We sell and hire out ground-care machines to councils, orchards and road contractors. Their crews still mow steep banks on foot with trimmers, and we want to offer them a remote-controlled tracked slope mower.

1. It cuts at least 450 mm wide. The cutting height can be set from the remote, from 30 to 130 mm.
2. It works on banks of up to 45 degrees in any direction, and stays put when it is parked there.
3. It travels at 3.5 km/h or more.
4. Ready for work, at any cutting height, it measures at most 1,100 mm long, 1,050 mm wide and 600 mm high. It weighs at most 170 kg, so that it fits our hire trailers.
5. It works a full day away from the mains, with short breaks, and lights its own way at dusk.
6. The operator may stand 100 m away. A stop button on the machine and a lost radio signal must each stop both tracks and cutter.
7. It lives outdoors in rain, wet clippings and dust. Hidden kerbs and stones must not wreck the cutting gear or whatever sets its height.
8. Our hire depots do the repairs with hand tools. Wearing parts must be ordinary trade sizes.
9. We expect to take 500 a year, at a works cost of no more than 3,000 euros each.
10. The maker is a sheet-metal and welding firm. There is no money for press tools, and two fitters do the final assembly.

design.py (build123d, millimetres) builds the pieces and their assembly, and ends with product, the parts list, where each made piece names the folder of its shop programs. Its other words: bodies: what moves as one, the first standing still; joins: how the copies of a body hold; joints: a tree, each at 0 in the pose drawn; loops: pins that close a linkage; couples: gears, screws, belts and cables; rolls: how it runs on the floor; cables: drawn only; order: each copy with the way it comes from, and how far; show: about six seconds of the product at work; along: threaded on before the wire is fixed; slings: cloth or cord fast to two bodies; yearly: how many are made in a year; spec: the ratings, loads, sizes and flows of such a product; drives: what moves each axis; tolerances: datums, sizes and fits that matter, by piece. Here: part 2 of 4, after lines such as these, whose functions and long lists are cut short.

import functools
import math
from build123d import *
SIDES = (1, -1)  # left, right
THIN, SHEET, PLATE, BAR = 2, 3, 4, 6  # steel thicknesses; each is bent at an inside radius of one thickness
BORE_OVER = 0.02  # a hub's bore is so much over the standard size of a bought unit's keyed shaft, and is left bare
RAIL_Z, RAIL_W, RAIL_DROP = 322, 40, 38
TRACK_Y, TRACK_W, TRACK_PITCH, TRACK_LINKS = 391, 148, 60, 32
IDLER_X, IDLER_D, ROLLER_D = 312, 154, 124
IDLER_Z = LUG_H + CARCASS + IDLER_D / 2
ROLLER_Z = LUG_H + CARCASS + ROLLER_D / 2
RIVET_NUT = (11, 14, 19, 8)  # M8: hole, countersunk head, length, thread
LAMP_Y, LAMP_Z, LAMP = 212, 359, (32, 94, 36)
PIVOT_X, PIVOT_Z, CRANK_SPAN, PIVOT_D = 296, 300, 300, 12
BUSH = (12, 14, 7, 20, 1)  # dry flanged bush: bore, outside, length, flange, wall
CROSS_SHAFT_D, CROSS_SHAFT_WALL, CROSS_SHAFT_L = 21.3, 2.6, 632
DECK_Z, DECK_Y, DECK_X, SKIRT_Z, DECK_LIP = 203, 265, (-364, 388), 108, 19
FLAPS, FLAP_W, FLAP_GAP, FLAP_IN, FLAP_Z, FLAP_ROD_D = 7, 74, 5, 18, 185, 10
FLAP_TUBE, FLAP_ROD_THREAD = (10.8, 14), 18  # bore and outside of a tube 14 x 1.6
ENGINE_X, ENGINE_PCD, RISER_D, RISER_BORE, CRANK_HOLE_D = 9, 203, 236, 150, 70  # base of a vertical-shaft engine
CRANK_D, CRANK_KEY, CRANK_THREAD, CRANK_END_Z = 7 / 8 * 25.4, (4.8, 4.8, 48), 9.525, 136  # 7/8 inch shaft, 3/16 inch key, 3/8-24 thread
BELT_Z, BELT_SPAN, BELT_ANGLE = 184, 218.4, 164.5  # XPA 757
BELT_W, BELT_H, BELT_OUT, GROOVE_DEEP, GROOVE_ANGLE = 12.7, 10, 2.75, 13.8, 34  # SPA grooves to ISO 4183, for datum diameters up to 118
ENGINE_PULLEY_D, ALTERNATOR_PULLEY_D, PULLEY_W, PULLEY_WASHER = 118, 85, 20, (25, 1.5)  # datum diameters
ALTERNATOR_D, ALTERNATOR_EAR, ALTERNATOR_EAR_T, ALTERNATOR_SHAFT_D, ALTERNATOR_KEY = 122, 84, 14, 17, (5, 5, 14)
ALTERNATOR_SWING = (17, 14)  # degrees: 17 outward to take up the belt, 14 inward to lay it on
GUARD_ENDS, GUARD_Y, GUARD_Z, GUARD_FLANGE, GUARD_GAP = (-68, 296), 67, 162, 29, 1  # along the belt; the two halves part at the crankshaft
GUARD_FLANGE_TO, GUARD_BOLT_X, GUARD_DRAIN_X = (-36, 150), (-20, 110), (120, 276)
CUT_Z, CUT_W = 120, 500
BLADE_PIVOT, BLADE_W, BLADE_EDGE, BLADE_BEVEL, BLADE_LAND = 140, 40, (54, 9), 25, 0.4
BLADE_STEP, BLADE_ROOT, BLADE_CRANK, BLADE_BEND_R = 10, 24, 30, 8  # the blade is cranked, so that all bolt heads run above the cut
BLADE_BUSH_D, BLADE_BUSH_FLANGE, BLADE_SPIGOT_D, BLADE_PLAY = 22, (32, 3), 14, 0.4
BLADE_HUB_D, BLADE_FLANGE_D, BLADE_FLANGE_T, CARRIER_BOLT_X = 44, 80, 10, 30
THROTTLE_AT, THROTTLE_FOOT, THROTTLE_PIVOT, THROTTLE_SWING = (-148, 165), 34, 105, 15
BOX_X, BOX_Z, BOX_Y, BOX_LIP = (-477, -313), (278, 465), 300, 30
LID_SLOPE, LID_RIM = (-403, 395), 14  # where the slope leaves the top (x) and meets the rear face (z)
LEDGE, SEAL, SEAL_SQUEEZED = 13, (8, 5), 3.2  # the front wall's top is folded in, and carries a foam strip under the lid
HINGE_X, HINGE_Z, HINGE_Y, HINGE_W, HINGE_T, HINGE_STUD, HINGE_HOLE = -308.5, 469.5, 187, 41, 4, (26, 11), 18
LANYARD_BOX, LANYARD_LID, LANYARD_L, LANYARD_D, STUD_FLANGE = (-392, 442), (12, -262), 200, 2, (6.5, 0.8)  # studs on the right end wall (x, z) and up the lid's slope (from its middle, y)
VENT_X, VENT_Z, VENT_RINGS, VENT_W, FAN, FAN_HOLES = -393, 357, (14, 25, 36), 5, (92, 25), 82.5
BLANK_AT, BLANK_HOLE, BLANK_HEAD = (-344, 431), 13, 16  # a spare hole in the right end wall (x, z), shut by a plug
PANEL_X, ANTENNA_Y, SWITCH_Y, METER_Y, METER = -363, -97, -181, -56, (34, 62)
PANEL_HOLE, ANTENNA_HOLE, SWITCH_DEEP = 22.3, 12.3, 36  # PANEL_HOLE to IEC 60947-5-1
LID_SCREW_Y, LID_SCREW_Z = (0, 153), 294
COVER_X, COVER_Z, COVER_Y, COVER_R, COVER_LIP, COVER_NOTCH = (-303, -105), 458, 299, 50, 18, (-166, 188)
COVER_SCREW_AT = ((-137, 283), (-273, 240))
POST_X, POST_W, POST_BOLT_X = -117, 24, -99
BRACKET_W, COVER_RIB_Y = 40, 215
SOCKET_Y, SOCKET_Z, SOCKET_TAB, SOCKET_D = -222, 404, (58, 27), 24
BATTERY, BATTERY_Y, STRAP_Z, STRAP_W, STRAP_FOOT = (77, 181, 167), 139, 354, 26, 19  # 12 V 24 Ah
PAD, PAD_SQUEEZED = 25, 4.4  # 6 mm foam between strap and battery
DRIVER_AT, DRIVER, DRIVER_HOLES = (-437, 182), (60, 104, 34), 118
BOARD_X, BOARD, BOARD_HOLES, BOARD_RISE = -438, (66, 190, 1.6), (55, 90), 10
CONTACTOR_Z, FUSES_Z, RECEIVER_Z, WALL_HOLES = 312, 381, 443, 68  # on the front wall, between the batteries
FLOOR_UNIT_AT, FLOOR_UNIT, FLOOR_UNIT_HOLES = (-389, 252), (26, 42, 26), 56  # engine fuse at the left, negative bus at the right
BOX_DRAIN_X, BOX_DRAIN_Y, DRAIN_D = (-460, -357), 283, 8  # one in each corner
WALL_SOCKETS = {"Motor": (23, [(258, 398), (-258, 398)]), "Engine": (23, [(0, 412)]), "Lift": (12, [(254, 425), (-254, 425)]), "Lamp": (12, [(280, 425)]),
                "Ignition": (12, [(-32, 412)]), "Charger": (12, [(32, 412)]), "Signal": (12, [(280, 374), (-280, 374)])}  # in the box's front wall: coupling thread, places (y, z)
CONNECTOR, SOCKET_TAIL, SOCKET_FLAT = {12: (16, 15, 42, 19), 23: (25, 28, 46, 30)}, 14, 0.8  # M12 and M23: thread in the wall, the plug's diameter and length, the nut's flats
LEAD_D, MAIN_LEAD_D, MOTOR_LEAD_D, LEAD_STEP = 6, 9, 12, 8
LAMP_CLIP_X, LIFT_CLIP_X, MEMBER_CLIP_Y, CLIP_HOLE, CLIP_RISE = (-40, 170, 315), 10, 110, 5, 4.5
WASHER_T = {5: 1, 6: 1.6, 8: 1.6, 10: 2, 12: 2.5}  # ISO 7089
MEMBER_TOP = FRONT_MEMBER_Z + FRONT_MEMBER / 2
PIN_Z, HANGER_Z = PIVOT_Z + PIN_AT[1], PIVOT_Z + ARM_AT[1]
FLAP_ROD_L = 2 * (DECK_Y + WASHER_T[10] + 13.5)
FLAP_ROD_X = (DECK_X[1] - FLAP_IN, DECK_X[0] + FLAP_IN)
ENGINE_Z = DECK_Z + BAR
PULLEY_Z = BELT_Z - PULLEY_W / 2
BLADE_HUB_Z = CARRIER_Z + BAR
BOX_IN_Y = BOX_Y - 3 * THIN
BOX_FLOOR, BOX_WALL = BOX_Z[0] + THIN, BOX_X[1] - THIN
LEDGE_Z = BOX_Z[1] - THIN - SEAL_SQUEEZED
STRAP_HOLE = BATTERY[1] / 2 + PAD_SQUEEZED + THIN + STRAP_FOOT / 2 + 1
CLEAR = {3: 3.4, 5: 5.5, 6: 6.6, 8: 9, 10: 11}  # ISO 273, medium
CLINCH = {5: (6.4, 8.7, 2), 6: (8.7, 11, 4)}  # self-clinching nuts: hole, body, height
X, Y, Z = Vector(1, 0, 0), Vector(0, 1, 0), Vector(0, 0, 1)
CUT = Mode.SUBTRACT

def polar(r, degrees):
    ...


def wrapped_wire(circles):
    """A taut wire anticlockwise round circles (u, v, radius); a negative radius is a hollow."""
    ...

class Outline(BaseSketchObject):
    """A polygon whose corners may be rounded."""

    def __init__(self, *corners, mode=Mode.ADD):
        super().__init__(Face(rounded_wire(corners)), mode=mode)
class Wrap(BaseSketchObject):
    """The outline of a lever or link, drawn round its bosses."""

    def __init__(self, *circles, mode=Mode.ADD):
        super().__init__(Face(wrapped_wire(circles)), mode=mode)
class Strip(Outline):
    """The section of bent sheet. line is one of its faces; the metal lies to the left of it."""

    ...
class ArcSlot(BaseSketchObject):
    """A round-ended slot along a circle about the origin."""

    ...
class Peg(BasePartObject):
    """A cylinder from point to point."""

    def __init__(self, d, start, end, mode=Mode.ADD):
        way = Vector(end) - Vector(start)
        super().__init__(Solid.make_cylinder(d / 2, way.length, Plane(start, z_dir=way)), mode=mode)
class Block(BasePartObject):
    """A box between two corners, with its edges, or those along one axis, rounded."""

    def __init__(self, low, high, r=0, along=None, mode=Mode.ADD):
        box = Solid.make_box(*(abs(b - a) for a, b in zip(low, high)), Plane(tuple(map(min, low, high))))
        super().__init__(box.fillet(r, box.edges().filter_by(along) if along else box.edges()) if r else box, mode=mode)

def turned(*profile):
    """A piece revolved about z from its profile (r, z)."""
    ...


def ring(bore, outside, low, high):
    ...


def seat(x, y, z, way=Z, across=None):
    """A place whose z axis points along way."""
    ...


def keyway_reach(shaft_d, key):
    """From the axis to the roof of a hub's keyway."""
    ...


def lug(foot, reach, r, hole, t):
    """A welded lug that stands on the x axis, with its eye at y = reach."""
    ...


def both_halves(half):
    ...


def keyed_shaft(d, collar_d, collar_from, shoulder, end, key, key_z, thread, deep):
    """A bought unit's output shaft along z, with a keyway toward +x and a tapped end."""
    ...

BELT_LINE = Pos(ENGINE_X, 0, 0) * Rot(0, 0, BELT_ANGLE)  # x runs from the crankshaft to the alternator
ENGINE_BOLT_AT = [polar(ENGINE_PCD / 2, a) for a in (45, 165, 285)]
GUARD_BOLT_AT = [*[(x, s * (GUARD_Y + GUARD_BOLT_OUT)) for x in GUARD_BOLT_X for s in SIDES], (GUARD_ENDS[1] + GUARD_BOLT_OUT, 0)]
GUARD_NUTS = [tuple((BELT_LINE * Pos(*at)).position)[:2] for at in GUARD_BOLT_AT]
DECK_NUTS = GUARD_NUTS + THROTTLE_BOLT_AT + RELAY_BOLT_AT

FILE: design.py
def make_deck():
    """Top, two skirts and a lip at each end; its top lies at z = 0."""
    rear, front = DECK_X
    low, flat = SKIRT_Z - DECK_Z, DECK_Y - 2 * SHEET
    with BuildPart() as deck:
        with BuildSketch(Plane.YZ.offset(rear + SHEET)):
            Strip(SHEET, (DECK_Y, low), (DECK_Y, 0), (-DECK_Y, 0), (-DECK_Y, low))
        extrude(amount=front - rear - 2 * SHEET)
        with BuildSketch(Plane.XZ):
            Strip(SHEET, (front + DECK_LIP, -DECK_LIP), (front, 0), (rear, 0), (rear - DECK_LIP, -DECK_LIP))
        extrude(amount=flat, both=True)
        with BuildSketch():
            with Locations((ENGINE_X, 0)):
                Circle(CRANK_HOLE_D / 2)
                with Locations(*ENGINE_BOLT_AT):
                    Circle(CLEAR[8] / 2)
            with Locations(BELT_LINE * Pos(BELT_SPAN, -ALTERNATOR_EAR)):  # the alternator swings about this bolt
                Rectangle(CLEAR[8], CLEAR[8])  # hole and slot hold the bolts' square necks, so the belt is set from above with one spanner
                for r, wide in ((ALTERNATOR_EAR, 30), (2 * ALTERNATOR_EAR, CLEAR[8])):
                    ArcSlot(r, 90 - ALTERNATOR_SWING[0], 90 + ALTERNATOR_SWING[1], wide)
            with Locations(*DECK_NUTS):
                Circle(CLINCH[6][0] / 2)
        extrude(amount=-SHEET, mode=CUT)
        with Locations(*[(x, 0, FLAP_Z - DECK_Z) for x in FLAP_ROD_X]):
            Peg(FLAP_ROD_D + 0.5, (0, -DECK_Y, 0), (0, DECK_Y, 0), mode=CUT)
    return deck.part


def make_engine_riser():
    with BuildPart() as riser:
        with BuildSketch():
            Circle(RISER_D / 2)
            Circle(RISER_BORE / 2, mode=CUT)
            with Locations(*ENGINE_BOLT_AT):
                Circle(CLEAR[10] / 2, mode=CUT)
            with Locations(*[(x - ENGINE_X, y) for x, y in GUARD_NUTS[:2]]):
                Circle(CLINCH[6][1] / 2 + 1.5, mode=CUT)
        extrude(amount=BAR)
    return riser.part


def make_deck_hanger():
    return lug(56, HANGER_Z - DECK_Z, 15, PIVOT_D + 0.3, BAR)


def make_flap():
    """Flat, and welded under its tube, which hangs from a rod along y through the origin."""
    side, top, low = (FLAP_W - FLAP_GAP) / 2, -FLAP_TUBE[1] / 2, SKIRT_Z - FLAP_Z
    with BuildPart() as flap:
        with BuildSketch(Plane.YZ):
            Outline((side, top), (-side, top), (-side, low, 3), (side, low, 3))
        extrude(amount=THIN / 2, both=True)
    return flap.part


def make_flap_tube():
    return ring(*FLAP_TUBE, -FLAP_W / 2, FLAP_W / 2)


def make_flap_rod():
    r, end = FLAP_ROD_D / 2, FLAP_ROD_L / 2
    return turned(*both_halves([(0, end), (r - 1, end), (r, end - 1)]))  # M10 at both ends


def guard_half(k):
    """Half of the pan that closes round the belt, up to the deck; each half comes off past the cutter. x runs along the belt from the crankshaft, the underside lies at z = 0."""
    end, flange_to, top, bend = GUARD_ENDS[k], GUARD_FLANGE_TO[k], DECK_Z - SHEET - GUARD_Z, 2 * THIN
    way = math.copysign(1, end)
    start, wall_to, rim = way * GUARD_GAP / 2, end - way * bend, top - GUARD_GAP
    with BuildPart() as guard:
        with BuildSketch(Plane.YZ.offset(start)):
            Strip(THIN, (-GUARD_Y, rim), (-GUARD_Y, 0), (GUARD_Y, 0), (GUARD_Y, rim))
        extrude(amount=wall_to - start)
        Block((start, -GUARD_Y, top - 2 * bend), (flange_to + way * THIN, GUARD_Y, top), mode=CUT)
        with BuildSketch(Plane.YZ.offset(start)):
            Strip(THIN, (GUARD_Y, top - 2 * bend), (GUARD_Y, top - THIN), (GUARD_Y + GUARD_FLANGE, top - THIN))
            mirror(about=Plane.YZ)
        extrude(amount=flange_to - start)
        with BuildSketch(Plane.XZ):
            Strip(THIN, *([(wall_to, 0), (end, 0), (end, top - THIN), (end + GUARD_FLANGE, top - THIN)] if k else [(end, rim), (end, 0), (wall_to, 0)]))
        extrude(amount=GUARD_Y - bend, both=True)
        Peg(BLADE_HUB_D + 4, (0, 0, 0), (0, 0, THIN), mode=CUT)
        with Locations(*[(x, y, top) for x, y in GUARD_BOLT_AT if x * way > 0]):
            Hole(CLEAR[6] / 2, THIN)
        if k:
            with Locations(*[(x, s * (GUARD_Y - 16), THIN) for x in GUARD_DRAIN_X for s in SIDES]):
                Hole(DRAIN_D / 2, THIN)
    return guard.part


def make_pulley_guard():
    return guard_half(0)


def make_belt_guard():
    return guard_half(1)


def groove(pitch_d):
    """The corners of the groove in a pulley whose lower face is z = 0, from below upward."""
    rim, deep = pitch_d / 2 + BELT_OUT, GROOVE_DEEP
    low = BELT_W / 2 - deep * math.tan(math.radians(GROOVE_ANGLE / 2))
    return [(r, PULLEY_W / 2 + z) for r, z in ((rim, -BELT_W / 2), (rim - deep, -low), (rim - deep, low), (rim, BELT_W / 2))]


def keyed_boss(profile, shaft_d, key, high):
    """A turned piece from z = 0 to high, bored and broached for a keyed shaft."""
    r = (shaft_d + BORE_OVER) / 2
    with BuildPart() as piece:
        with BuildSketch(Plane.XZ):
            Outline((r, 0.5), (r + 0.5, 0), *profile, (r + 0.5, high), (r, high - 0.5))
        revolve(axis=Axis.Z)
        Block((0, -key[0] / 2, 0), (keyway_reach(shaft_d, key), key[0] / 2, high), mode=CUT)
    return piece.part


def pulley(pitch_d, shaft_d, key):
    rim = pitch_d / 2 + BELT_OUT
    return keyed_boss([(rim, 0), *groove(pitch_d), (rim, PULLEY_W)], shaft_d, key, PULLEY_W)


def make_engine_pulley():
    return pulley(ENGINE_PULLEY_D, CRANK_D, CRANK_KEY)


def make_alternator_pulley():
    return pulley(ALTERNATOR_PULLEY_D, ALTERNATOR_SHAFT_D, ALTERNATOR_KEY)


def make_belt():
    path = wrapped_wire([(0, 0, ENGINE_PULLEY_D / 2), (BELT_SPAN, 0, ALTERNATOR_PULLEY_D / 2)])
    low = BELT_W / 2 - BELT_H * math.tan(math.radians(GROOVE_ANGLE / 2))  # drawn without its cogs, and with the flanks that it takes round a pulley
    with BuildPart() as belt:
        with BuildSketch(Plane(path @ 0, x_dir=(path @ 0).normalized(), z_dir=path % 0)):
            Outline((BELT_OUT, -BELT_W / 2), (BELT_OUT, BELT_W / 2), (BELT_OUT - BELT_H, low), (BELT_OUT - BELT_H, -low))
        sweep(path=path)
    return belt.part


BLADE_HUB_H = PULLEY_Z - BLADE_HUB_Z


def make_blade_hub():
    flange, neck = BLADE_FLANGE_D / 2, BLADE_HUB_D / 2
    with BuildPart() as hub:
        add(keyed_boss([(flange, 0), (flange, BLADE_FLANGE_T), (neck, BLADE_FLANGE_T), (neck, BLADE_HUB_H)], CRANK_D, CRANK_KEY, BLADE_HUB_H))
        with Locations(*[(0, s * CARRIER_BOLT_X, BLADE_FLANGE_T) for s in SIDES]):
            Hole(8 / 2, BLADE_FLANGE_T)  # M8
    return hub.part


CARRIER_HOLES = [(CRANK_D + BORE_OVER, 0), *[(BLADE_SPIGOT_D, s * BLADE_PIVOT) for s in SIDES]]  # reamed in one jig, which keeps the cutter in balance


def make_blade_carrier():
    """Centred on the crankshaft's end."""
    with BuildPart() as carrier:
        with BuildSketch():
            Wrap((0, BLADE_PIVOT, 22), (0, 0, 34), (0, -BLADE_PIVOT, 22), (0, 0, 34))
            for d, y in (*CARRIER_HOLES, *[(CLEAR[8], s * CARRIER_BOLT_X) for s in SIDES]):
                with Locations((0, y)):
                    Circle(d / 2, mode=CUT)
        extrude(amount=BAR)
    return carrier.part


BLADE_EDGE_Y = -BLADE_W / 2 - BLADE_EDGE[1]
BLADE_L = round(math.sqrt((CUT_W / 2) ** 2 - BLADE_EDGE_Y ** 2) - BLADE_PIVOT)


def make_swing_blade():
    """Pivots about z, and cuts at z = 0; the edge leads at -y, bevelled on top. The two of a cutter are paired by weight."""
    half, start = BLADE_W / 2, BLADE_L - BLADE_EDGE[0]
    run, foot = (PLATE - BLADE_LAND) / math.tan(math.radians(BLADE_BEVEL)), BLADE_ROOT + BLADE_STEP / math.tan(math.radians(BLADE_CRANK))
    with BuildPart() as blade:
        with BuildSketch(Plane.XZ):
            Strip(PLATE, (-BLADE_W, BLADE_STEP), (BLADE_ROOT, BLADE_STEP), (foot, 0), (BLADE_L + half, 0), r=BLADE_BEND_R)
        extrude(amount=BLADE_W, both=True)
        with BuildSketch():
            Outline((-half, -half, half), (start - 6, -half, 4), (start, BLADE_EDGE_Y), (BLADE_L, BLADE_EDGE_Y), (BLADE_L, half, 6), (-half, half, half))
            Circle((BLADE_BUSH_D + BLADE_PLAY) / 2, mode=CUT)
        extrude(amount=BLADE_STEP + PLATE, mode=Mode.INTERSECT)
        with BuildSketch(Plane.YZ):
            Outline((BLADE_EDGE_Y, BLADE_LAND), (BLADE_EDGE_Y + run, PLATE), (BLADE_EDGE_Y, PLATE))
        extrude(amount=BLADE_L, mode=CUT)
    return blade.part


def make_blade_bush():
    """The blade lies on its flange at z = 0; its spigot stands in the carrier, and takes the blade's pull off the bolt."""
    r, spigot, flange, high = BLADE_BUSH_D / 2, BLADE_SPIGOT_D / 2 - 0.025, BLADE_BUSH_FLANGE[0] / 2, PLATE + BLADE_PLAY
    end = high + BAR - 0.5
    return turned((5.1, -BLADE_BUSH_FLANGE[1]), (flange, -BLADE_BUSH_FLANGE[1]), (flange, 0), (r, 0), (r, high), (spigot, high), (spigot, end - 0.4), (spigot - 0.4, end), (5.1, end))


# ---------------------------------------------------------------- engine and alternator (bought)
# The engine's origin is the crankshaft in its mounting face.

SHROUD_Z, SHROUD_TOP, FILLER_AT, FILLER_TOP = 158, 279, (-127, 86), 290
GRIP_AT, GRIP_SEAT, DIPSTICK_AT, DIPSTICK_Z = (-104, -84, 243), 214, (-18, -150), 162
SHOULDER = [(241, 0), (236, 46), (216, 82), (160, 109), (82, 128), (10, 134), (-50, 129), (-92, 112), (-126, 78), (-148, 34), (-152, 0)]
CROWN, CROWN_AXIS_Z = ((-150, 143), (-19, 175), (200, 113)), 117
HONEYCOMB, HONEYCOMB_STEP = 8.4, 10.4


def make_engine_block():
    with BuildPart() as block:
        with BuildSketch():
            Circle(92)
            with Locations(*ENGINE_BOLT_AT):
                Circle(14)
        extrude(amount=16)
        add(turned((0, 16), (92, 16), (92, 120, 12), (0, 120)))  # sump and crankcase
        Peg(150, (0, 0, 120), (0, 0, SHROUD_Z))  # flywheel
        Block((60, -6, 58), (222, 68, 144), 14, Axis.X)  # cylinder and head
        with Locations(*[(96 + 11 * k, 0, 0) for k in range(11)]):
            Block((0, -28, 46), (3, 84, 152), 12, Axis.X)
        Peg(34, (170, 60, 110), (170, 98, 110))  # carburettor
        Peg(30, (170, 0, 100), (170, -56, 100))  # exhaust port
        Block((-28, 60, 70), (48, 112, 150), 8)  # governor
        Peg(60, (32, -128, 62), (32, -128, 152))  # starter
        Block((8, -128, 62), (56, -70, 84), 6, Axis.Z)
        Block((-74, -122, 62), (-36, -60, 100), 5)  # starter solenoid
        Peg(30.2, (0, 0, 0), (0, 0, 40), mode=CUT)
        with Locations(*ENGINE_BOLT_AT):
            Peg(8, (0, 0, 0), (0, 0, 16), mode=CUT)  # M8
    return block.part


def shroud_section(z, nose, wide, tail=0, tilt=0):
    """The shoulder's outline, drawn in at nose, flanks and tail; tilt is its fall toward the nose."""
    half = [(x * (1 - (nose / SHOULDER[0][0] if x > 0 else tail / -SHOULDER[-1][0])), y * wide) for x, y in SHOULDER]
    points = [Vector(x, y, z - tilt * x) for x, y in [*half, *[(x, -y) for x, y in half[-2:0:-1]]]]
    return Wire([Edge.make_spline(points, periodic=True, parameters=list(range(len(points) + 1)))])


def honeycomb():
    """Cutters for the two lobes of air inlets, square to the crown."""
    crown = Edge.make_three_point_arc(*[(x, r) for x, r in CROWN])
    radius = lambda x: crown.arc_center.Y + math.sqrt(crown.radius ** 2 - (x - crown.arc_center.X) ** 2)
    edge = lambda x, *marks: next(a[1] + (b[1] - a[1]) * (x - a[0]) / (b[0] - a[0]) for a, b in zip(marks, marks[1:]) if a[0] <= x <= b[0])
    cell = Solid.extrude(Face(Wire.make_polygon([polar(HONEYCOMB / math.sqrt(3), 30 + 60 * k) - Z * 7 for k in range(6)])), Z * 12)
    for row in range(12):
        for column in range(23):
            x, angle = -52 + HONEYCOMB_STEP * (column + row % 2 / 2), 8.5 + row * 3.1
            if not -48 < x < 176:
                continue
            y = radius(x) * math.sin(math.radians(angle))
            if edge(x, (-52, 104), (-25, 76), (20, 63), (85, 35), (140, 20), (176, 18)) < y < edge(x, (-52, 108), (0, 109), (74, 96), (130, 73), (176, 38)):
                for s in SIDES:
                    at = Vector(x, s * y, CROWN_AXIS_Z + radius(x) * math.cos(math.radians(angle)))
                    normal = Vector(x - crown.arc_center.X, 0, 0) + Vector(0, at.Y, at.Z - CROWN_AXIS_Z).normalized() * (radius(x) - crown.arc_center.Y)
                    yield cell.moved(Plane(at, x_dir=Y.cross(normal), z_dir=normal).location)


def shroud_relief(body):
    """Raised from the shroud's skin: a rim round each lobe of inlets, a ridge and a shield on the nose, and a crease along each flank."""
    with BuildSketch(Plane.XY.offset(215)) as plan:
        lobe = Outline((-62, 113, 3), (0, 116, 200), (76, 103, 200), (134, 79, 150), (184, 41, 10), (184, 12, 6), (139, 13, 200), (83, 28, 200), (18, 56, 150), (-29, 70, 40), mode=Mode.PRIVATE)
        add(offset(lobe, 2.5, mode=Mode.PRIVATE))
        add(lobe, mode=CUT)
        mirror(about=Plane.XZ)
        with Locations((100, 0)):
            ArcSlot(108, -52, 52, 3)
        Outline((152, -7, 2), (170, -7, 4), (180, 0, 2), (170, 7, 4), (152, 7, 2))
    with BuildSketch(Plane.XZ) as flank:
        Outline((-60, 166), (70, 166), (95, 184), (-60, 204, 6))
    with BuildPart() as top:
        extrude(plan.sketch, 80)
        add(body.moved(Pos(0, 0, 1.5)), mode=Mode.INTERSECT)
    with BuildPart() as flanks:
        extrude(flank.sketch, 150)
        add(body.moved(Pos(0, -2.5, 0)), mode=Mode.INTERSECT)
        Block((-100, -100, 100), (100, 0, 300), mode=CUT)
    return [top.part, flanks.part, mirror(flanks.part, Plane.XZ)]


def make_engine_shroud():
    """Fan cover and tank in one moulding."""
    with BuildPart() as crown:
        with BuildSketch(Plane.XY.offset(CROWN_AXIS_Z)):
            with BuildLine():
                ThreePointArc(*CROWN)
                Polyline(CROWN[2], (CROWN[2][0], 0), (CROWN[0][0], 0), CROWN[0])
            make_face()
        revolve(axis=Axis((0, 0, CROWN_AXIS_Z), X))
        with BuildSketch(Plane.XY.offset(SHROUD_TOP)):
            Outline((200, -30, 20), (200, 30, 20), (110, 104, 80), (-60, 126, 80), (-146, 36, 30), (-146, -36, 30), (-60, -126, 80), (110, -104, 80))
        extrude(amount=-50, mode=Mode.INTERSECT)
    with BuildPart() as body:
        sections = [shroud_section(SHROUD_Z, 38, 0.88, 8), shroud_section(186, 20, 0.95, 3), shroud_section(230, 2, 0.995, 1, 0.055), shroud_section(240, 0, 1, 0, 0.055),
                    shroud_section(245, 5, 0.975, 2, 0.055), shroud_section(249, 20, 0.91, 4, 0.05)]
        add(Solid.make_loft(sections, ruled=True))
        add(crown.part)
    relief = shroud_relief(body.part)
    with BuildPart() as shroud:
        add(body.part)
        add(relief)
        for s in SIDES:
            Peg(44, (150, s * 108, 166), (200, s * 84, 166), mode=CUT)  # scoops under the nose
        Peg(88, (0, 0, SHROUD_TOP - 5), (0, 0, SHROUD_TOP + 1.5))  # badge
        with BuildSketch(Plane.XY.offset(SHROUD_TOP + 2)):
            for r, start, end in ((51, 55, 115), (51, 130, 160), (59, 128, 158)):
                ArcSlot(r, start, end, 4)
                ArcSlot(r, -end, -start, 4)
            with Locations(*[(-60 - 12 * k, 0) for k in range(6)]):
                Rectangle(7, 24)
            with Locations(*[(56 + 16 * k, 0) for k in range(6)]):
                Rectangle(10, 15)
            with Locations(*[(50 + 9 * k, s * (26 - k)) for k in range(3) for s in SIDES]):
                Rectangle(4, 14)
        extrude(amount=-30, mode=CUT)
        with Locations(*[(0, 13 * k - 32.5, 0) for k in range(6)]):
            Block((212, -3.5, 176), (245, 3.5, 206), mode=CUT)  # louvres in the nose
        Peg(82, (*FILLER_AT, 226), (*FILLER_AT, FILLER_TOP), mode=CUT)  # hollow for the filler
        with BuildSketch(Plane.XY.offset(GRIP_SEAT)):  # hollow for the starter grip
            Outline((-170, -52), (-116, -66, 20), (-84, -50, 14), (-55, -68, 12), (-55, -140), (-170, -140))
        extrude(amount=FILLER_TOP - GRIP_SEAT, mode=CUT)
        Peg(62, (*DIPSTICK_AT, 150), (*DIPSTICK_AT, 204), mode=CUT)
        Peg(50, (*FILLER_AT, 170), (*FILLER_AT, 228))
        Peg(38, (*FILLER_AT, 228), (*FILLER_AT, FILLER_TOP - 30))  # filler neck
        add(list(honeycomb()), mode=CUT)
    return shroud.part


def make_fuel_cap():
    with BuildPart() as cap:
        Peg(66, (0, 0, -24), (0, 0, 0))
        fillet(cap.edges().group_by(Axis.Z)[-1], 4)
        Peg(56, (0, 0, -30), (0, 0, -24))
        with PolarLocations(40, 8):
            Peg(20, (0, 0, -19), (0, 0, 0), mode=CUT)
    return cap.part


def make_starter_grip():
    with BuildPart() as grip:
        with BuildSketch(Plane.XZ):
            Outline((-46, 4, 4), (-12, -4, 8), (-8, GRIP_SEAT - GRIP_AT[2]), (8, GRIP_SEAT - GRIP_AT[2]), (12, -4, 8), (46, 4, 4), (46, 16, 5), (0, 21, 120), (-46, 16, 5))
        extrude(amount=9, both=True)
        Peg(9, (0, 0, 12), (0, 0, 22), mode=CUT)
    return grip.part


def make_oil_filler():
    with BuildPart() as tube:
        Peg(30, (*DIPSTICK_AT, 40), (*DIPSTICK_AT, DIPSTICK_Z))
        Peg(24, (*DIPSTICK_AT, 45), (DIPSTICK_AT[0], -80, 45))
        Peg(184, (0, 0, 0), (0, 0, 120), mode=CUT)
    return tube.part


def make_dipstick():
    with BuildPart() as cap:
        Peg(46, (0, 0, 0), (0, 0, 18))
        fillet(cap.edges().group_by(Axis.Z)[-1], 5)
        Block((-4, -22, 10), (4, 22, 29), 3)
    return cap.part


def make_valve_cover():
    with BuildPart() as cover:
        Block((222, -13, 60), (228, 75, 150), 14, Axis.X)
        with BuildSketch(Plane.YZ.offset(228)):
            with Locations((31, 105)):
                RectangleRounded(64, 74, 16)
        extrude(amount=18, taper=10)
        fillet(cover.edges().group_by(Axis.X)[-1], 4)
        with BuildSketch(Plane.YZ.offset(246)):  # stiffening beads
            with Locations((31, 105)), GridLocations(0, 16, 1, 3):
                SlotOverall(38, 8)
        extrude(amount=1.5, taper=30)
        with BuildSketch(Plane.YZ.offset(228)):
            with Locations((31, 105)), GridLocations(70, 72, 2, 2):
                RegularPolygon(5, 6)
        extrude(amount=6)
    return cover.part


def make_muffler_guard():
    with BuildPart() as guard:
        Block((82, -178, 30), (240, -56, 157), 14)
        with Locations(*[(0, -160 + 17 * k, 0) for k in range(6)]):
            Block((100, -4, 152), (186, 4, 160), mode=CUT)
            Block((194, -4, 152), (222, 4, 160), mode=CUT)
            Block((235, -4, 50), (245, 4, 138), mode=CUT)
        with Locations(*[(x, 0, 52 + 17 * k) for k in range(6) for x in (100, 144, 188)]):
            Block((0, -180, -4.5), (36, -173, 4.5), mode=CUT)
    return guard.part


def make_air_cleaner():
    with BuildPart() as cleaner:
        Block((86, 98, 42), (236, 156, 157), 8)
        Block((82, 152, 38), (240, 162, 174), 12, Axis.Y)  # the lid's rim
        Block((87, 150, 44), (235, 190, 169), 14)
        Block((150, 138, 157), (178, 170, 178), 3)  # latch
    return cleaner.part


def make_throttle_plate():
    with BuildPart() as plate:
        Block((-102, 112, 112), (-20, 115, SHROUD_Z), 5, Axis.Y)
        Peg(12, (-32, 115, 146), (-32, 120, 146))
        Peg(3, (-32, 118, 146), (80, 118, 146))  # link to the carburettor
    return plate.part


CRANK_KEY_Z = (PULLEY_Z + PULLEY_W + CRANK_END_Z) / 2


def make_crankshaft():
    return keyed_shaft(CRANK_D, 30, 39.9, PULLEY_Z + PULLEY_W - ENGINE_Z, CRANK_END_Z - ENGINE_Z, CRANK_KEY, CRANK_KEY_Z - ENGINE_Z, CRANK_THREAD, 32)


def make_alternator():
    """Stands on z = 0 with its shaft downward."""
    r = ALTERNATOR_D / 2
    with BuildPart() as case:
        with BuildSketch(Plane.XZ):
            Outline((12.6, 0), (r, 0), (r, 52), (r - 3, 52), (r - 3, 76), (r, 76), (r, 118, 8), (24, 132), (22, 144), (12, 152), (0, 152), (0, 30), (12.6, 30))
        revolve(axis=Axis.Z)
        with BuildSketch():
            Wrap((0, ALTERNATOR_EAR, 12), (0, 0, 40), (0, -ALTERNATOR_EAR, 12), (0, 0, 40))
            Circle(30, mode=CUT)
            with Locations(*[(0, s * ALTERNATOR_EAR) for s in SIDES]):
                Circle(8.4 / 2, mode=CUT)
        extrude(amount=ALTERNATOR_EAR_T)
        with PolarLocations(r, 4, 45):
            Peg(12, (0, 0, 30), (0, 0, 112))  # tie bolts' ribs
        with PolarLocations(42, 10):
            Block((-8, -4, 116), (8, 4, 135), mode=CUT)  # air slots
    return case.part


ALTERNATOR_KEY_Z = BELT_Z + 0.5


def make_alternator_shaft():
    return keyed_shaft(ALTERNATOR_SHAFT_D, 25, 29.9, PULLEY_Z + PULLEY_W - DECK_Z, PULLEY_Z + 1 - DECK_Z, ALTERNATOR_KEY, ALTERNATOR_KEY_Z - DECK_Z, 6, 18)


def make_throttle_stand():
    """Foot and head of the hand throttle; it stands on z = 0, and the ends of its slot stop the lever."""
    top, swing = THROTTLE_PIVOT + 21, math.radians(THROTTLE_SWING)
    slot = 21 * math.tan(swing) + 3.5 / math.cos(swing)
    with BuildPart() as stand:
        Block((-14, -THROTTLE_FOOT - 10, 0), (14, THROTTLE_FOOT + 10, 3), 5, Axis.Z)
        Block((-14, -8, 3), (14, 8, 88), 3, Axis.Z)
        Block((-24, -12, 88), (24, 12, top), 4)
        Block((-slot, -4.1, THROTTLE_PIVOT), (slot, 4.1, top), mode=CUT)
        Peg(16.2, (0, -4.1, THROTTLE_PIVOT), (0, 4.1, THROTTLE_PIVOT), mode=CUT)
        with Locations(*[(0, s * THROTTLE_FOOT, 3) for s in SIDES]):
            Hole(CLEAR[6] / 2, 3)
    return stand.part


def make_throttle_lever():
    with BuildPart() as lever:
        Peg(16, (0, -4, 0), (0, 4, 0))
        Peg(7, (0, 0, 0), (0, 0, 65))
        with Locations((0, 0, 76)):
            Box(24, 46, 28)  # knob
        fillet(lever.edges().filter_by(GeomType.LINE).filter_by_position(Axis.Z, 61, 91), 10)
    return lever.part


# ---------------------------------------------------------------- electrical box and covers

LID_LINE = [(BOX_X[1] - 1.5, BOX_Z[1]), (LID_SLOPE[0], BOX_Z[1]), (BOX_X[0], LID_SLOPE[1]), (BOX_X[0], BOX_Z[0])]
SLOPE_WAY = Vector(LID_SLOPE[0] - BOX_X[0], 0, BOX_Z[1] - LID_SLOPE[1]).normalized()
SLOPE = Plane(((LID_SLOPE[0] + BOX_X[0]) / 2, 0, (BOX_Z[1] + LID_SLOPE[1]) / 2), x_dir=SLOPE_WAY, z_dir=SLOPE_WAY.cross(Y)).location * Pos(6, 0, 0)
HINGE_STUD_Y = [s * HINGE_Y + k * HINGE_STUD[1] for s in SIDES for k in SIDES]
STRAP_NUTS = [(s * BATTERY_Y + k * STRAP_HOLE, STRAP_Z) for s in SIDES for k in SIDES]
DRIVER_NUTS = [(DRIVER_AT[0], s * DRIVER_AT[1] + k * DRIVER_HOLES / 2) for s in SIDES for k in SIDES]
WALL_NUTS = [(s * WALL_HOLES / 2, z) for z in (CONTACTOR_Z, FUSES_Z, RECEIVER_Z) for s in SIDES]
FLOOR_NUTS = DRIVER_NUTS + [(FLOOR_UNIT_AT[0] + k * FLOOR_UNIT_HOLES / 2, s * FLOOR_UNIT_AT[1]) for s in SIDES for k in SIDES]
HINGE_NUTS = [(y, HINGE_Z - HINGE_HOLE) for y in HINGE_STUD_Y]
BOARD_HOLE_AT = [(s * BOARD_HOLES[0] / 2, k * BOARD_HOLES[1]) for s in SIDES for k in (-1, 0, 1)]
STANDOFF_D, CLINCH_D = 4.2, CLINCH[5][0]


def make_box():
    """Front wall with its ledge, floor with four drains, and rear lip."""
    rear = BOX_X[0] + THIN
    with BuildPart() as box:
        with BuildSketch(Plane.XZ):
            Strip(THIN, (rear, BOX_Z[0] + BOX_LIP), (rear, BOX_Z[0]), (BOX_X[1], BOX_Z[0]), (BOX_X[1], LEDGE_Z), (BOX_X[1] - LEDGE, LEDGE_Z))
        extrude(amount=BOX_IN_Y, both=True)
        with BuildSketch(Plane.YZ.offset(BOX_X[1])):
            for size, places in WALL_SOCKETS.values():  # a flat keeps each socket from turning
                r = CONNECTOR[size][0] / 2 + 0.2
                with Locations(*places):
                    Circle(r)
                with Locations(*[(y + r - SOCKET_FLAT, z) for y, z in places]):
                    Rectangle(2 * SOCKET_FLAT, r * 2, align=(Align.MIN, Align.CENTER), mode=CUT)
            with Locations(*WALL_NUTS, *HINGE_NUTS, *STRAP_NUTS):
                Circle(CLINCH_D / 2)
        extrude(amount=-THIN, mode=CUT)
        with BuildSketch(Plane.XY.offset(BOX_Z[0])):
            for d, places in ((CLINCH_D, FLOOR_NUTS), (STANDOFF_D, [(BOARD_X + x, y) for x, y in BOARD_HOLE_AT]), (DRAIN_D, [(x, s * BOX_DRAIN_Y) for x in BOX_DRAIN_X for s in SIDES])):
                with Locations(*places):
                    Circle(d / 2)
        extrude(amount=THIN, mode=CUT)
        with Locations(*[(rear, y, LID_SCREW_Z) for y in LID_SCREW_Y]):
            Peg(CLINCH_D, (0, 0, 0), (THIN, 0, 0), mode=CUT)
    return box.part


def make_lid_seal():
    """Stuck on the ledge at z = 0, and drawn as the shut lid squeezes it."""
    with BuildPart() as seal:
        Box(SEAL[0], 2 * BOX_IN_Y, SEAL_SQUEEZED, align=(Align.CENTER, Align.CENTER, Align.MIN))
    return seal.part

LANYARD_STUDS = [seat(LANYARD_BOX[0], -BOX_IN_Y, LANYARD_BOX[1], Y, -Z), SLOPE * seat(*LANYARD_LID, -THIN, -Z, Y)]  # z along the stud, x toward the cord
LANYARD_EYE = (10, 1, 16)  # outside, thickness, from its middle to the end of its ferrule


def opening_angle():
    """How far the lid opens before the lanyard is taut."""
    box, lid = ((at * Pos(0, 0, STUD_FLANGE[1])).position - Vector(HINGE_X, 0, HINGE_Z) for at in LANYARD_STUDS)
    a, b = Vector(box.X, box.Z), Vector(lid.X, lid.Z)
    taut = math.acos((a.length ** 2 + b.length ** 2 + (box.Y - lid.Y) ** 2 - LANYARD_L ** 2) / (2 * a.length * b.length))
    return math.floor(math.degrees(taut - math.atan2(b.cross(a).Z, b.dot(a))))


def make_lid_lanyard():
    """Cord with a crimped eye at each end, as it lies in the shut box."""
    (outside, thick, reach), flange = LANYARD_EYE, STUD_FLANGE[1]
    eyes = [at * Pos(0, 0, flange) for at in LANYARD_STUDS]
    ends = [(at * Pos(reach, 0, 2)).position for at in eyes]
    with BuildPart() as lanyard:
        with BuildLine() as wire:
            Spline(ends[0], (-399, -272, 407), (-404, -226, 398), (-412, -206, 422), (-423, -220, 433), ends[1], tangents=(eyes[0].x_axis.direction, -eyes[1].x_axis.direction))
        with BuildSketch(Plane(ends[0], z_dir=eyes[0].x_axis.direction)):
            Circle(LANYARD_D / 2)
        sweep(path=wire.wire())
        with Locations(*eyes):
            add(ring(5.3, outside, 0, thick))
            Block((3.5, -1.5, 0), (reach - 7, 1.5, thick))
            Peg(3.8, (reach - 8, 0, 2), (reach + 0.5, 0, 2))
    return lanyard.part


def box_end_wall(*spare):
    gap = THIN + 0.5
    with BuildPart() as wall:
        with BuildSketch(Plane.XZ):
            Outline((BOX_X[0] + THIN, BOX_Z[0], 3), (BOX_X[1], BOX_Z[0], 3), (BOX_X[1], BOX_Z[1] - gap), (LID_SLOPE[0] + 1, BOX_Z[1] - gap, 3), (BOX_X[0] + THIN, LID_SLOPE[1] - 1.5, 3))
            with Locations((VENT_X, VENT_Z)):
                for r in VENT_RINGS:
                    web = math.degrees(VENT_W / r)
                    for start in (-30, 90, 210):
                        ArcSlot(r, start + web, start + 120 - web, VENT_W, mode=CUT)
                with GridLocations(FAN_HOLES, FAN_HOLES, 2, 2):
                    Circle(CLEAR[5] / 2, mode=CUT)
            for at in spare:
                with Locations(at):
                    Circle(BLANK_HOLE / 2, mode=CUT)
        extrude(amount=THIN / 2, both=True)
    return wall.part


def make_box_end_wall_left():
    return box_end_wall()


def make_box_end_wall_right():
    return box_end_wall(BLANK_AT)


def make_lid():
    """Top, slope and rear face, each with a narrow rim at both ends."""
    bend = 2 * THIN
    with BuildPart() as lid:
        with BuildSketch(Plane.XZ):
            Strip(THIN, *LID_LINE)
        extrude(amount=BOX_Y - bend, both=True)
        corners = [Vector(x, 0, z) for x, z in LID_LINE]
        for k, (a, b) in enumerate(zip(corners, corners[1:])):
            way, length = (b - a).normalized(), (b - a).length
            start, end = (2 if k else 0), length - (2 if k < 2 else 0)  # the rims stop short of the bends and are mitred there
            for s in SIDES:
                face = Plane(a + Y * s * BOX_Y, x_dir=way, z_dir=-Y)
                with BuildSketch(face):
                    Outline((start, bend), (end, bend), (end - (4.5 if k < 2 else 0), LID_RIM), (start + (4.5 if k else 0), LID_RIM))
                extrude(amount=s * THIN)
                with BuildSketch(Plane(face.origin + way * start, x_dir=-Y * s, z_dir=way * -s)):
                    Strip(THIN, (0, bend), (0, 0), (bend, 0))
                extrude(amount=-s * (end - start))
        with BuildSketch(Plane.XY.offset(BOX_Z[1])):
            for d, places in ((PANEL_HOLE, [(PANEL_X, 0)]), (ANTENNA_HOLE, [(PANEL_X, ANTENNA_Y)]), (CLEAR[5], [(HINGE_X - HINGE_STUD[0], y) for y in HINGE_STUD_Y])):
                with Locations(*places):
                    Circle(d / 2)
        extrude(amount=-THIN, mode=CUT)
        with BuildSketch(Plane(SLOPE)):
            with Locations((0, SWITCH_Y)):
                Circle(PANEL_HOLE / 2)
            with Locations((0, METER_Y)):
                Rectangle(METER[0] - 3.6, METER[1] - 3.6)
        extrude(amount=-THIN, mode=CUT)
        with Locations(*[(BOX_X[0], y, LID_SCREW_Z) for y in LID_SCREW_Y]):
            Peg(CLEAR[6], (0, 0, 0), (THIN, 0, 0), mode=CUT)
    return lid.part


def make_top_cover():
    """Notched for the engine, with lips round both ears and along the rear edge; the right front lip runs on down to carry the charging socket. Its top lies at z = 0."""
    (rear, front), (notch_x, notch_y), bend = COVER_X, COVER_NOTCH, 2 * THIN
    side, nose = COVER_Y - bend, front - bend
    with BuildPart() as cover:
        with BuildSketch():
            Outline(*both_halves([(notch_x, notch_y, 6), (nose, notch_y), (nose, side), (rear, side, COVER_R), (rear, COVER_RIB_Y + THIN), (rear + bend, COVER_RIB_Y + THIN)]))
            with Locations(*[(x, s * y) for x, y in COVER_SCREW_AT for s in SIDES]):
                Circle(7.5 / 2, mode=CUT)
        extrude(amount=-THIN)
        with BuildSketch(Plane.YZ.offset(nose)):
            Strip(THIN, (COVER_Y, -COVER_LIP), (COVER_Y, 0), (side, 0))
            mirror(about=Plane.YZ)
        extrude(amount=rear + COVER_R - nose)
        with BuildSketch(Plane.XZ.offset(notch_y), Plane.XZ.offset(-side)):
            Strip(THIN, (front, -COVER_LIP), (front, 0), (nose, 0))
        extrude(amount=side - notch_y)
        with BuildSketch(Plane.XZ):
            Strip(THIN, (rear + bend, 0), (rear, 0), (rear, -COVER_LIP))
        extrude(amount=COVER_RIB_Y, both=True)
        with BuildSketch(Plane.YZ.offset(front)):
            with Locations((SOCKET_Y, SOCKET_Z - COVER_Z)):
                half, up = SOCKET_TAB[0] / 2, COVER_Z - COVER_LIP - SOCKET_Z
                Outline((half, up), (-half, up), (-half, -SOCKET_TAB[1], 6), (half, -SOCKET_TAB[1], 6))
                Circle((SOCKET_D + 0.3) / 2, mode=CUT)
        extrude(amount=-THIN)
    return cover.part


def make_cover_post():
    """Stands on the rail at z = 0, with its leg's front face at x = 0."""
    high, top_x, foot_x = COVER_Z - THIN - RAIL_Z, COVER_SCREW_AT[0][0] - POST_X, POST_BOLT_X - POST_X
    with BuildPart() as post:
        with BuildSketch(Plane.XZ):
            Strip(SHEET, (top_x - 11, high - SHEET), (-SHEET, high - SHEET), (-SHEET, 0), (foot_x + 11, 0))
        extrude(amount=POST_W / 2, both=True)
        Peg(CLINCH[6][0], (top_x, 0, high - SHEET), (top_x, 0, high), mode=CUT)
        Peg(CLEAR[6], (foot_x, 0, 0), (foot_x, 0, SHEET), mode=CUT)
    return post.part


def make_cover_bracket():
    """Welded to the box's front wall at x = 0; its top lies at z = 0."""
    reach = COVER_SCREW_AT[1][0] - BOX_X[1]
    with BuildPart() as bracket:
        with BuildSketch(Plane.XZ):
            Strip(SHEET, (reach + 11, 0), (0, 0), (0, -20))
        extrude(amount=BRACKET_W / 2, both=True)
        Peg(CLINCH[6][0], (reach, 0, -SHEET), (reach, 0, 0), mode=CUT)
    return bracket.part


STRAP_BACK, STRAP_TOP = -BATTERY[0] / 2 - PAD_SQUEEZED, BATTERY[2] + PAD_SQUEEZED


def make_battery_strap():
    """Goes round a battery to the front wall, with a tongue hooked over its top; the origin is the middle of the battery's base."""
    x, y, z = BATTERY[0] / 2, BATTERY[1] / 2 + PAD_SQUEEZED, STRAP_Z - BOX_FLOOR
    foot = y + THIN + STRAP_FOOT
    with BuildPart() as strap:
        with BuildSketch(Plane.XY.offset(z)):
            Strip(THIN, (x, -foot), (x, -y), (STRAP_BACK, -y), (STRAP_BACK, y), (x, y), (x, foot))
        extrude(amount=STRAP_W / 2, both=True)
        with BuildSketch(Plane.XZ):
            Strip(THIN, (STRAP_BACK, z), (STRAP_BACK, STRAP_TOP), (PAD + 3 - x, STRAP_TOP))
        extrude(amount=STRAP_W / 2, both=True)
        with Locations(*[(x, s * STRAP_HOLE, z) for s in SIDES]):
            Peg(CLEAR[5], (0, 0, 0), (-THIN, 0, 0), mode=CUT)
    return strap.part


def make_battery_pad():
    """Stuck to the strap at z = 0, and drawn as the strap's screws squeeze it."""
    with BuildPart() as pad:
        Box(PAD, PAD, PAD_SQUEEZED, align=(Align.CENTER, Align.CENTER, Align.MIN))
    return pad.part


def make_relay_board():
    with BuildPart() as board:
        with BuildSketch():
            RectangleRounded(*BOARD[:2], 2)
            with Locations(*BOARD_HOLE_AT):
                Circle(3.2 / 2, mode=CUT)
        extrude(amount=BOARD[2])
    return board.part


# ---------------------------------------------------------------- bought electrics and fittings

TERMINAL = (22, 72)


def make_battery():
    (deep, long, high), (x, y) = BATTERY, TERMINAL
    with BuildPart() as battery:
        Block((-deep / 2, -long / 2, 0), (deep / 2, long / 2, high), 3)
        for s in SIDES:
            Block((x - 16, s * (y - 16), high - 16), (deep / 2, s * long / 2, high), mode=CUT)
            Peg(12, (x, s * y, high - 16), (x, s * y, high - 10))  # terminal
    return battery.part


def footed_case(size, holes, r=3, screw=5):
    """A bought unit that stands on z = 0 on a flange with two screw holes along y."""
    with BuildPart() as case:
        Block((-size[0] / 2, -size[1] / 2, 0), (size[0] / 2, size[1] / 2, size[2]), r, Axis.Z)
        Block((-9, -holes / 2 - 7, 0), (9, holes / 2 + 7, 3), 4, Axis.Z)
        with Locations(*[(0, s * holes / 2, 3) for s in SIDES]):
            Hole(CLEAR[screw] / 2, 3)
    return case.part


def make_motor_driver():
    with BuildPart() as driver:
        add(footed_case(DRIVER, DRIVER_HOLES))
        with Locations((0, 0, DRIVER[2])), GridLocations(7, 0, 7, 1):
            Box(4, DRIVER[1], 12, mode=CUT)  # cooling fins
    return driver.part


CONTACTOR, BREAKER, FUSES, RECEIVER = (44, 50, 52), (26, 54, 30), (26, 54, 38), (22, 50, 14)


def make_contactor():
    with BuildPart() as contactor:
        add(footed_case(CONTACTOR, WALL_HOLES, 8))
        with Locations(*[(0, s * 14, CONTACTOR[2]) for s in SIDES]):
            Peg(10, (0, 0, 0), (0, 0, 8))  # main terminals
    return contactor.part


def make_fan_frame():
    side, deep = FAN
    with BuildPart() as frame:
        with BuildSketch(Plane.XY, Plane.XY.offset(deep - 4)):
            RectangleRounded(side, side, 4)
        extrude(amount=4)
        Peg(side - 0.4, (0, 0, 0), (0, 0, deep))
        Peg(side - 4, (0, 0, 0), (0, 0, deep), mode=CUT)
        with BuildSketch():
            Circle(18.5)
            with PolarLocations(0, 2):
                Rectangle(side - 2, 4)
                Rectangle(4, side - 2)
        extrude(amount=3)
        with GridLocations(FAN_HOLES, FAN_HOLES, 2, 2):
            Peg(9.4, (0, 0, 0), (0, 0, deep))  # closed corners
            Peg(3.8, (0, 0, 0), (0, 0, deep), mode=CUT)
    return frame.part


def make_fan_rotor():
    with BuildPart() as rotor:
        with PolarLocations(30, 7), Locations((0, 0, 14)):
            Box(26, 22, 1.4, rotation=(42, 0, 0))
        Peg(FAN[0] - 6, (0, 0, 0), (0, 0, FAN[1]), mode=Mode.INTERSECT)
        Peg(38, (0, 0, 3.1), (0, 0, FAN[1] - 0.5))
    return rotor.part


def hinge_leaf(knuckles, studs):
    """The pin lies along y at the origin; the leaf points to -x, and its seat, with two studs or two holes, is 4.5 under the pin."""
    low, step = BOX_Z[1] - HINGE_Z, HINGE_W / 5
    with BuildPart() as leaf:
        Block((-37, -HINGE_W / 2, low), (-5, HINGE_W / 2, low + HINGE_T), 3, Axis.Z)
        for k in knuckles:
            y0, y1 = (k - 0.5) * step + 0.05, (k + 0.5) * step - 0.05
            Peg(-2 * low, (0, y0, 0), (0, y1, 0))
            Block((-9, y0, low), (0, y1, low + HINGE_T))
        with Locations(*[(-(HINGE_STUD[0] if studs else HINGE_HOLE), s * HINGE_STUD[1], low) for s in SIDES]):
            if studs:
                Peg(5, (0, 0, 0), (0, 0, -9))
            else:
                Peg(CLEAR[5], (0, 0, 0), (0, 0, HINGE_T), mode=CUT)
    return leaf.part


def panel_nut(d, flats=None, high=5):
    with BuildPart() as nut:
        with BuildSketch(Plane.XY.offset(-THIN)):
            RegularPolygon((flats or d + 6) / 2, 6, major_radius=False)
            Circle(d / 2, mode=CUT)
        extrude(amount=-high)
    return nut.part


def panel_body(*front, d=22, deep=SWITCH_DEEP):
    """A panel fitting: front is its profile before the panel, from the outside inward; its threaded barrel and its contacts reach behind."""
    return turned((0, -deep), (d / 2 - 1.5, -deep), (d / 2 - 1.5, -10), (d / 2, -10), (d / 2, 0), *front)


def make_stop_button_body():
    return panel_body((30, 0), (30, 1), (15, 1), (15, 11, 1.5), (9.1, 11), (9.1, 2), (0, 2))


def make_stop_button_head():
    return turned((0, 7), (9, 7), (9, 16), (19, 16, 1.5), (19, 27, 5), (0, 29))


def make_power_switch_body():
    return panel_body((15, 0), (15, 9, 2), (11.6, 9), (11.6, 2), (0, 2))


def make_power_switch_handle():
    with BuildPart() as handle:
        Peg(23, (0, 0, 2.1), (0, 0, 10))
        with BuildSketch(Plane.XY.offset(10)):
            RectangleRounded(8, 26, 3.5, rotation=45)
        extrude(amount=15, taper=4)
    return handle.part


def make_antenna():
    return panel_body((23, 0), (23, 14, 2), (0, 14), d=12, deep=11)


def make_voltmeter():
    x, y = METER[0] / 2, METER[1] / 2
    with BuildPart() as meter:
        Block((-x, -y, 0), (x, y, 2.5), 1.5, Axis.Z)
        Block((2 - x, 2 - y, -18), (x - 2, y - 2, 0))
        with BuildSketch(Plane.YZ):
            Outline((y - 2, -THIN), (y - 1.2, -THIN), (y - 2, -9))  # barbs
            mirror(about=Plane.YZ)
        extrude(amount=5, both=True)
        Block((-9, -20, 2), (9, 20, 2.5), mode=CUT)
    return meter.part


def make_charging_socket():
    with BuildPart() as socket:
        add(panel_body((18, 0), (18, 12, 3), (0, 12), d=SOCKET_D, deep=20))
        Block((-7, -27, 0), (7, 27, 4), 6, Axis.Z)  # ears, with their screws' heads
        with Locations(*[(0, s * 22, 4) for s in SIDES]):
            Peg(6, (0, 0, 0), (0, 0, 2))
            Block((-2, -0.5, 1), (2, 0.5, 2), mode=CUT)
    return socket.part


def wall_socket(size):
    """Sealed, keyed socket; its flange lies on z = 0."""
    r, mouth = CONNECTOR[size][0] / 2, size / 2
    with BuildPart() as socket:
        add(turned((0, -SOCKET_TAIL), (r - 2, -SOCKET_TAIL), (r - 2, -8), (r, -8), (r, 0), (r + 2.5, 0), (r + 2.5, 3), (mouth, 3), (mouth, 10.5), (mouth - 0.5, 11), (mouth - 1.5, 11), (mouth - 1.5, 4), (0, 4)))
        Block((r - SOCKET_FLAT, -r, -SOCKET_TAIL), (r, r, 0), mode=CUT)
        Block((mouth - 2.3, -0.5, 4), (mouth - 1, 0.5, 10))  # key
    return socket.part


def wall_plug(size):
    """As screwed into its socket."""
    (_, d, long, _), mouth = CONNECTOR[size], size / 2
    with BuildPart() as plug:
        add(turned((0, 4), (mouth - 1.6, 4), (mouth - 1.6, 11), (mouth, 11), (mouth, 4), (d / 2, 4), (d / 2, 18), (d / 2 - 1, 18), (d / 2 - 1, long - 10), (d / 2 - 3, long), (0, long)))
        Block((mouth - 2.4, -0.6, 4), (mouth - 1.5, 0.6, 11), mode=CUT)
    return plug.part


def wall_nut(size):
    d, *_, flats = CONNECTOR[size]
    return panel_nut(d, flats, 4)


def cable_clip(wall):
    """Pushed into a wall whose face is z = 0; the cable runs along x."""
    r = CLIP_HOLE / 2
    with BuildPart() as clip:
        add(turned((0, -8), (r - 0.7, -8), (r + 0.35, -wall - 0.5), (r + 0.35, -wall), (r - 0.1, -wall), (r - 0.1, 0), (3.8, 0), (3.8, 1), (0, 1)))
        Block((-r - 1, -1.3, -8), (r + 1, 1.3, 0), mode=CUT)
        Peg(LEAD_D + 1.8, (-3, 0, CLIP_RISE), (3, 0, CLIP_RISE))
        Peg(LEAD_D, (-3, 0, CLIP_RISE), (3, 0, CLIP_RISE), mode=CUT)
        Block((-3, -1.5, CLIP_RISE), (3, 1.5, CLIP_RISE + LEAD_D), mode=CUT)
    return clip.part


def make_blanking_plug():
    """Snaps into a wall whose outer face is z = 0."""
    r, head = BLANK_HOLE / 2, BLANK_HEAD / 2
    return turned((0, 0), (r - 1.2, 0), (r - 1.2, -6), (r - 0.5, -6), (r + 0.35, -THIN - 0.5), (r + 0.35, -THIN), (r, -THIN), (r, 0), (head, 0), (head, 1.6, 1), (0, 1.6))


def make_lid_screw():
    with BuildPart() as screw:
        Peg(20, (0, 0, 4), (0, 0, 13))
        with PolarLocations(12, 6):
            Peg(7, (0, 0, 4), (0, 0, 13), mode=CUT)
        Peg(12, (0, 0, 0), (0, 0, 4))
        Peg(5, (0, 0, -8), (0, 0, 0))
    return screw.part


def make_lamp():
    """LED work lamp, whose bracket stands on z = 0; it shines toward +x."""
    (deep, long, high), z = LAMP, LAMP_Z - MEMBER_TOP
    with BuildPart() as lamp:
        Block((-deep / 2, -long / 2, z - high / 2), (deep / 2, long / 2, z + high / 2), 5, Axis.X)
        Block((deep / 2 - 4, 3 - long / 2, z + 3 - high / 2), (deep / 2 - 1, long / 2 - 3, z - 3 + high / 2), mode=CUT)
        Block((deep / 2 - 1, 5 - long / 2, z + 5 - high / 2), (deep / 2, long / 2 - 5, z - 5 + high / 2), mode=CUT)  # the bezel holds the lens
        with Locations((-deep / 2, 0, z)), GridLocations(0, 8, 1, 10):
            Box(12, 4, high, mode=CUT)  # cooling fins
        for s in SIDES:
            Peg(5, (0, s * long / 2, z), (0, s * (long / 2 - 10), z), mode=CUT)  # M5
    return lamp.part


def make_lamp_bracket():
    half, z = LAMP[1] / 2 + THIN, LAMP_Z - MEMBER_TOP
    with BuildPart() as bracket:
        with BuildSketch(Plane.YZ):
            Strip(THIN, (-half, z + 9), (-half, 0), (half, 0), (half, z + 9))
        extrude(amount=11, both=True)
        Peg(CLEAR[8], (0, 0, 0), (0, 0, THIN), mode=CUT)
        Peg(CLEAR[5], (0, -half, z), (0, half, z), mode=CUT)
    return bracket.part


def make_lamp_lens():
    (deep, long, high), z = LAMP, LAMP_Z - MEMBER_TOP
    with BuildPart() as lens:
        Block((deep / 2 - 4, 3 - long / 2, z + 3 - high / 2), (deep / 2 - 1, long / 2 - 3, z - 3 + high / 2))
        with Locations(*[(deep / 2 - 1, 14 * k - 35, z + 7 * s) for k in range(6) for s in SIDES]):
            Peg(11, (0, 0, 0), (3, 0, 0))
    return lens.part


# ---------------------------------------------------------------- standard parts

FLATS = {5: 8, 6: 10, 8: 13, 10: 16}
HEAD_H, NUT_H, LOCK_NUT_H = {6: 4, 8: 5.3, 10: 6.4}, {10: 8.4}, {5: (4.7, 6.2), 6: (5.2, 7), 8: (6.8, 9.2), 10: (8.4, 11.4)}
FLANGE_BOLT = {6: (10, 6.6, 14.2, 1.1), 8: (13, 8.1, 18, 1.2), 10: (15, 9.2, 22.3, 1.5)}  # DIN 6921: flats, height, flange, its edge


def hexagon(flats, high):
    with BuildPart() as head:
        with BuildSketch():
            RegularPolygon(flats / 2, 6, major_radius=False)
        extrude(amount=high)
        add(turned((0, 0), (flats, 0), (flats, high - 0.29 * flats), (flats / 2 - 0.05, high), (0, high)), mode=Mode.INTERSECT)
    return head.part


def shank(d, length):
    return turned((0, -length), (d / 2 - 0.6, -length), (d / 2, 0.6 - length), (d / 2, 0), (0, 0))


@functools.cache
def hex_bolt(d, length):
    return hexagon(FLATS[d], HEAD_H[d]) + shank(d, length)


@functools.cache
def flange_bolt(d, length, size=None):
    flats, high, flange, edge = FLANGE_BOLT[size or d]
    return hexagon(flats, high) + turned((0, 0), (flange / 2, 0), (flange / 2, edge), (flats / 2 - 0.2, edge + 1.2), (0, edge + 1.2)) + shank(d, length)


@functools.cache
def cap_screw(d, length):
    head = {6: 10, 8: 13}[d]
    return turned((0, 0), (head / 2, 0), (head / 2, d, 0.7), (0, d)) - hexagon(d * 0.78, d).moved(Pos(0, 0, 0.45 * d)) + shank(d, length)


@functools.cache
def pan_screw(d, length, head, high):
    with BuildPart() as screw:
        add([turned((0, 0), (head / 2, 0), (head / 2, high, high * 0.55), (0, high)), shank(d, length)])
        with Locations((0, 0, high)), PolarLocations(0, 2, angular_range=180):
            Box(0.5 * head, 0.12 * head, high, mode=CUT)
    return screw.part


COMBINATION = {3: (5.6, 2.4, 7, 7), 5: (9.5, 3.7, 11, 9)}  # head, its height, washer, shank below the washer


@functools.cache
def combination_screw(d):
    """A pan head screw with a captive spring washer, which is drawn flat on z = 0."""
    head, high, disc, length = COMBINATION[d]
    return pan_screw(d, length + 1, head, high).moved(Pos(0, 0, 1)) + ring(d - 1, disc, 0, 1)


def tapping_screw():
    return pan_screw(4.8, 9.2, 9.1, 4) + turned((0, -13), (0.5, -13), (2.4, -9.2), (2.4, -8), (0, -8))


@functools.cache
def nut(d):
    return hexagon(FLATS[d], NUT_H[d]) - shank(d, 40).moved(Pos(0, 0, 20))


@functools.cache
def lock_nut(d):
    (low, high), r = LOCK_NUT_H[d], FLATS[d] * 0.47
    return hexagon(FLATS[d], low) + turned((0, low), (r, low), (r, high, 1), (0, high)) - shank(d, 40).moved(Pos(0, 0, 20))


@functools.cache
def flange_nut(d, high):
    flats, _, flange, edge = FLANGE_BOLT[d]
    return hexagon(flats, high) + turned((0, 0), (flange / 2, 0), (flange / 2, edge), (flats / 2 - 0.2, edge + 1.2), (0, edge + 1.2)) - shank(d, 40).moved(Pos(0, 0, 20))


def make_cup_square_bolt():
    """M8 x 30 with a small head and a short neck, ISO 8678."""
    with BuildPart() as bolt:
        add([turned((0, 0), (9, 0), (9, 1), (5, 4.4, 6), (0, 4.4)), shank(8, 30)])
        Block((-4.2, -4.2, -2.8), (4.2, 4.2, 0))
    return bolt.part


def make_weld_stud():
    """M5 x 10, ISO 13918; it stands on z = 0."""
    d, high = STUD_FLANGE
    return turned((0, 0), (d / 2, 0), (d / 2, high), (2.5, high), (2.5, 9.5), (2, 10), (0, 10))


def clinch_nut(d):
    hole, body, high = CLINCH[d]
    return turned((d / 2, -0.9), (hole / 2, -0.9), (hole / 2, 0), (body / 2, 0), (body / 2, high), (d / 2, high))


def make_rivet_nut():
    hole, head, long, thread = RIVET_NUT  # drawn before its neck is folded behind the wall
    return turned((4.5, 0), (head / 2, 0), (hole / 2, (hole - head) / 2), (hole / 2, 0.4 - long), (hole / 2 - 0.4, -long), (4, -long), (4, thread - long), (4.5, thread - long))


def make_shaft_plug():
    bore, rib = CROSS_SHAFT_D / 2 - CROSS_SHAFT_WALL, 0.05  # the rib is drawn as squeezed into the pipe; free, it stands 0.4 proud
    return turned((0, -8), (bore - 0.5, -8), (bore + rib, -6), (bore + rib, -4), (bore, -4), (bore, 0), (CROSS_SHAFT_D / 2, 0), (CROSS_SHAFT_D / 2, 1.5, 1), (0, 2))


def washer(d, outside=None, t=None):
    return ring({5: 5.3, 6: 6.4, 8: 8.4, 10: 10.5, 12: 13}[d], outside or 2 * d, 0, t or WASHER_T[d])


def bearing_rings(size):
    bore, outside, wide, inner = size
    return ring(bore, inner, 0, wide), turned((inner / 2 + 0.1, 0.3), (outside / 2 - 2.5, 0.3), (outside / 2 - 2.5, 0), (outside / 2, 0), (outside / 2, wide), (outside / 2 - 2.5, wide), (outside / 2 - 2.5, wide - 0.3), (inner / 2 + 0.1, wide - 0.3))


def make_pivot_bush():
    bore, outside, long, flange, wall = BUSH
    return turned((bore / 2, wall), (bore / 2, wall - long), (outside / 2 - 0.2, wall - long), (outside / 2, wall - long + 0.6), (outside / 2, 0), (flange / 2, 0), (flange / 2, wall))


def parallel_key(size):
    """Lies along z, on the floor of its keyway at x = 0."""
    with BuildPart() as key:
        with BuildSketch(Plane.YZ):
            SlotOverall(size[2], size[0], rotation=90)
        extrude(amount=size[1])
    return key.part


def split_pin(pin_d):
    """As fitted through a pin that lies along z: eye toward +x, legs opened beyond it."""
    r = pin_d / 2 + 0.1
    with BuildPart() as pin:
        with BuildSketch():
            with Locations((r + 2.4, 0)):
                Circle(2.8)
            Outline((r + 1, -1.3), (r + 1, 1.3), (-r, 1.3), (-r - 3, 6.5), (-r - 4.1, 5.9), (-r - 0.8, 0), (-r - 4.1, -5.9), (-r - 3, -6.5), (-r, -1.3))
            with Locations((r + 2.4, 0)):
                Circle(1.4, mode=CUT)
        extrude(amount=0.7, both=True)
    return pin.part


# ---------------------------------------------------------------- where every copy stands (left before right, front before rear)

def tip(place, z, x=0):
    return place * Pos(x, 0, z)


def flipped(place, z=0):
    return place * Pos(0, 0, z) * Rot(180, 0, 0)


WHEELS = [(x, s * TRACK_Y, z) for s in SIDES for x, z in ((IDLER_X, IDLER_Z), (0, ROLLER_Z), (-IDLER_X, IDLER_Z))]
WHEEL_ENDS = [seat(*at, Y * o, X * (-1 if at[0] > 0 else 1)) for at in WHEELS for o in SIDES]  # z outward, x toward the middle
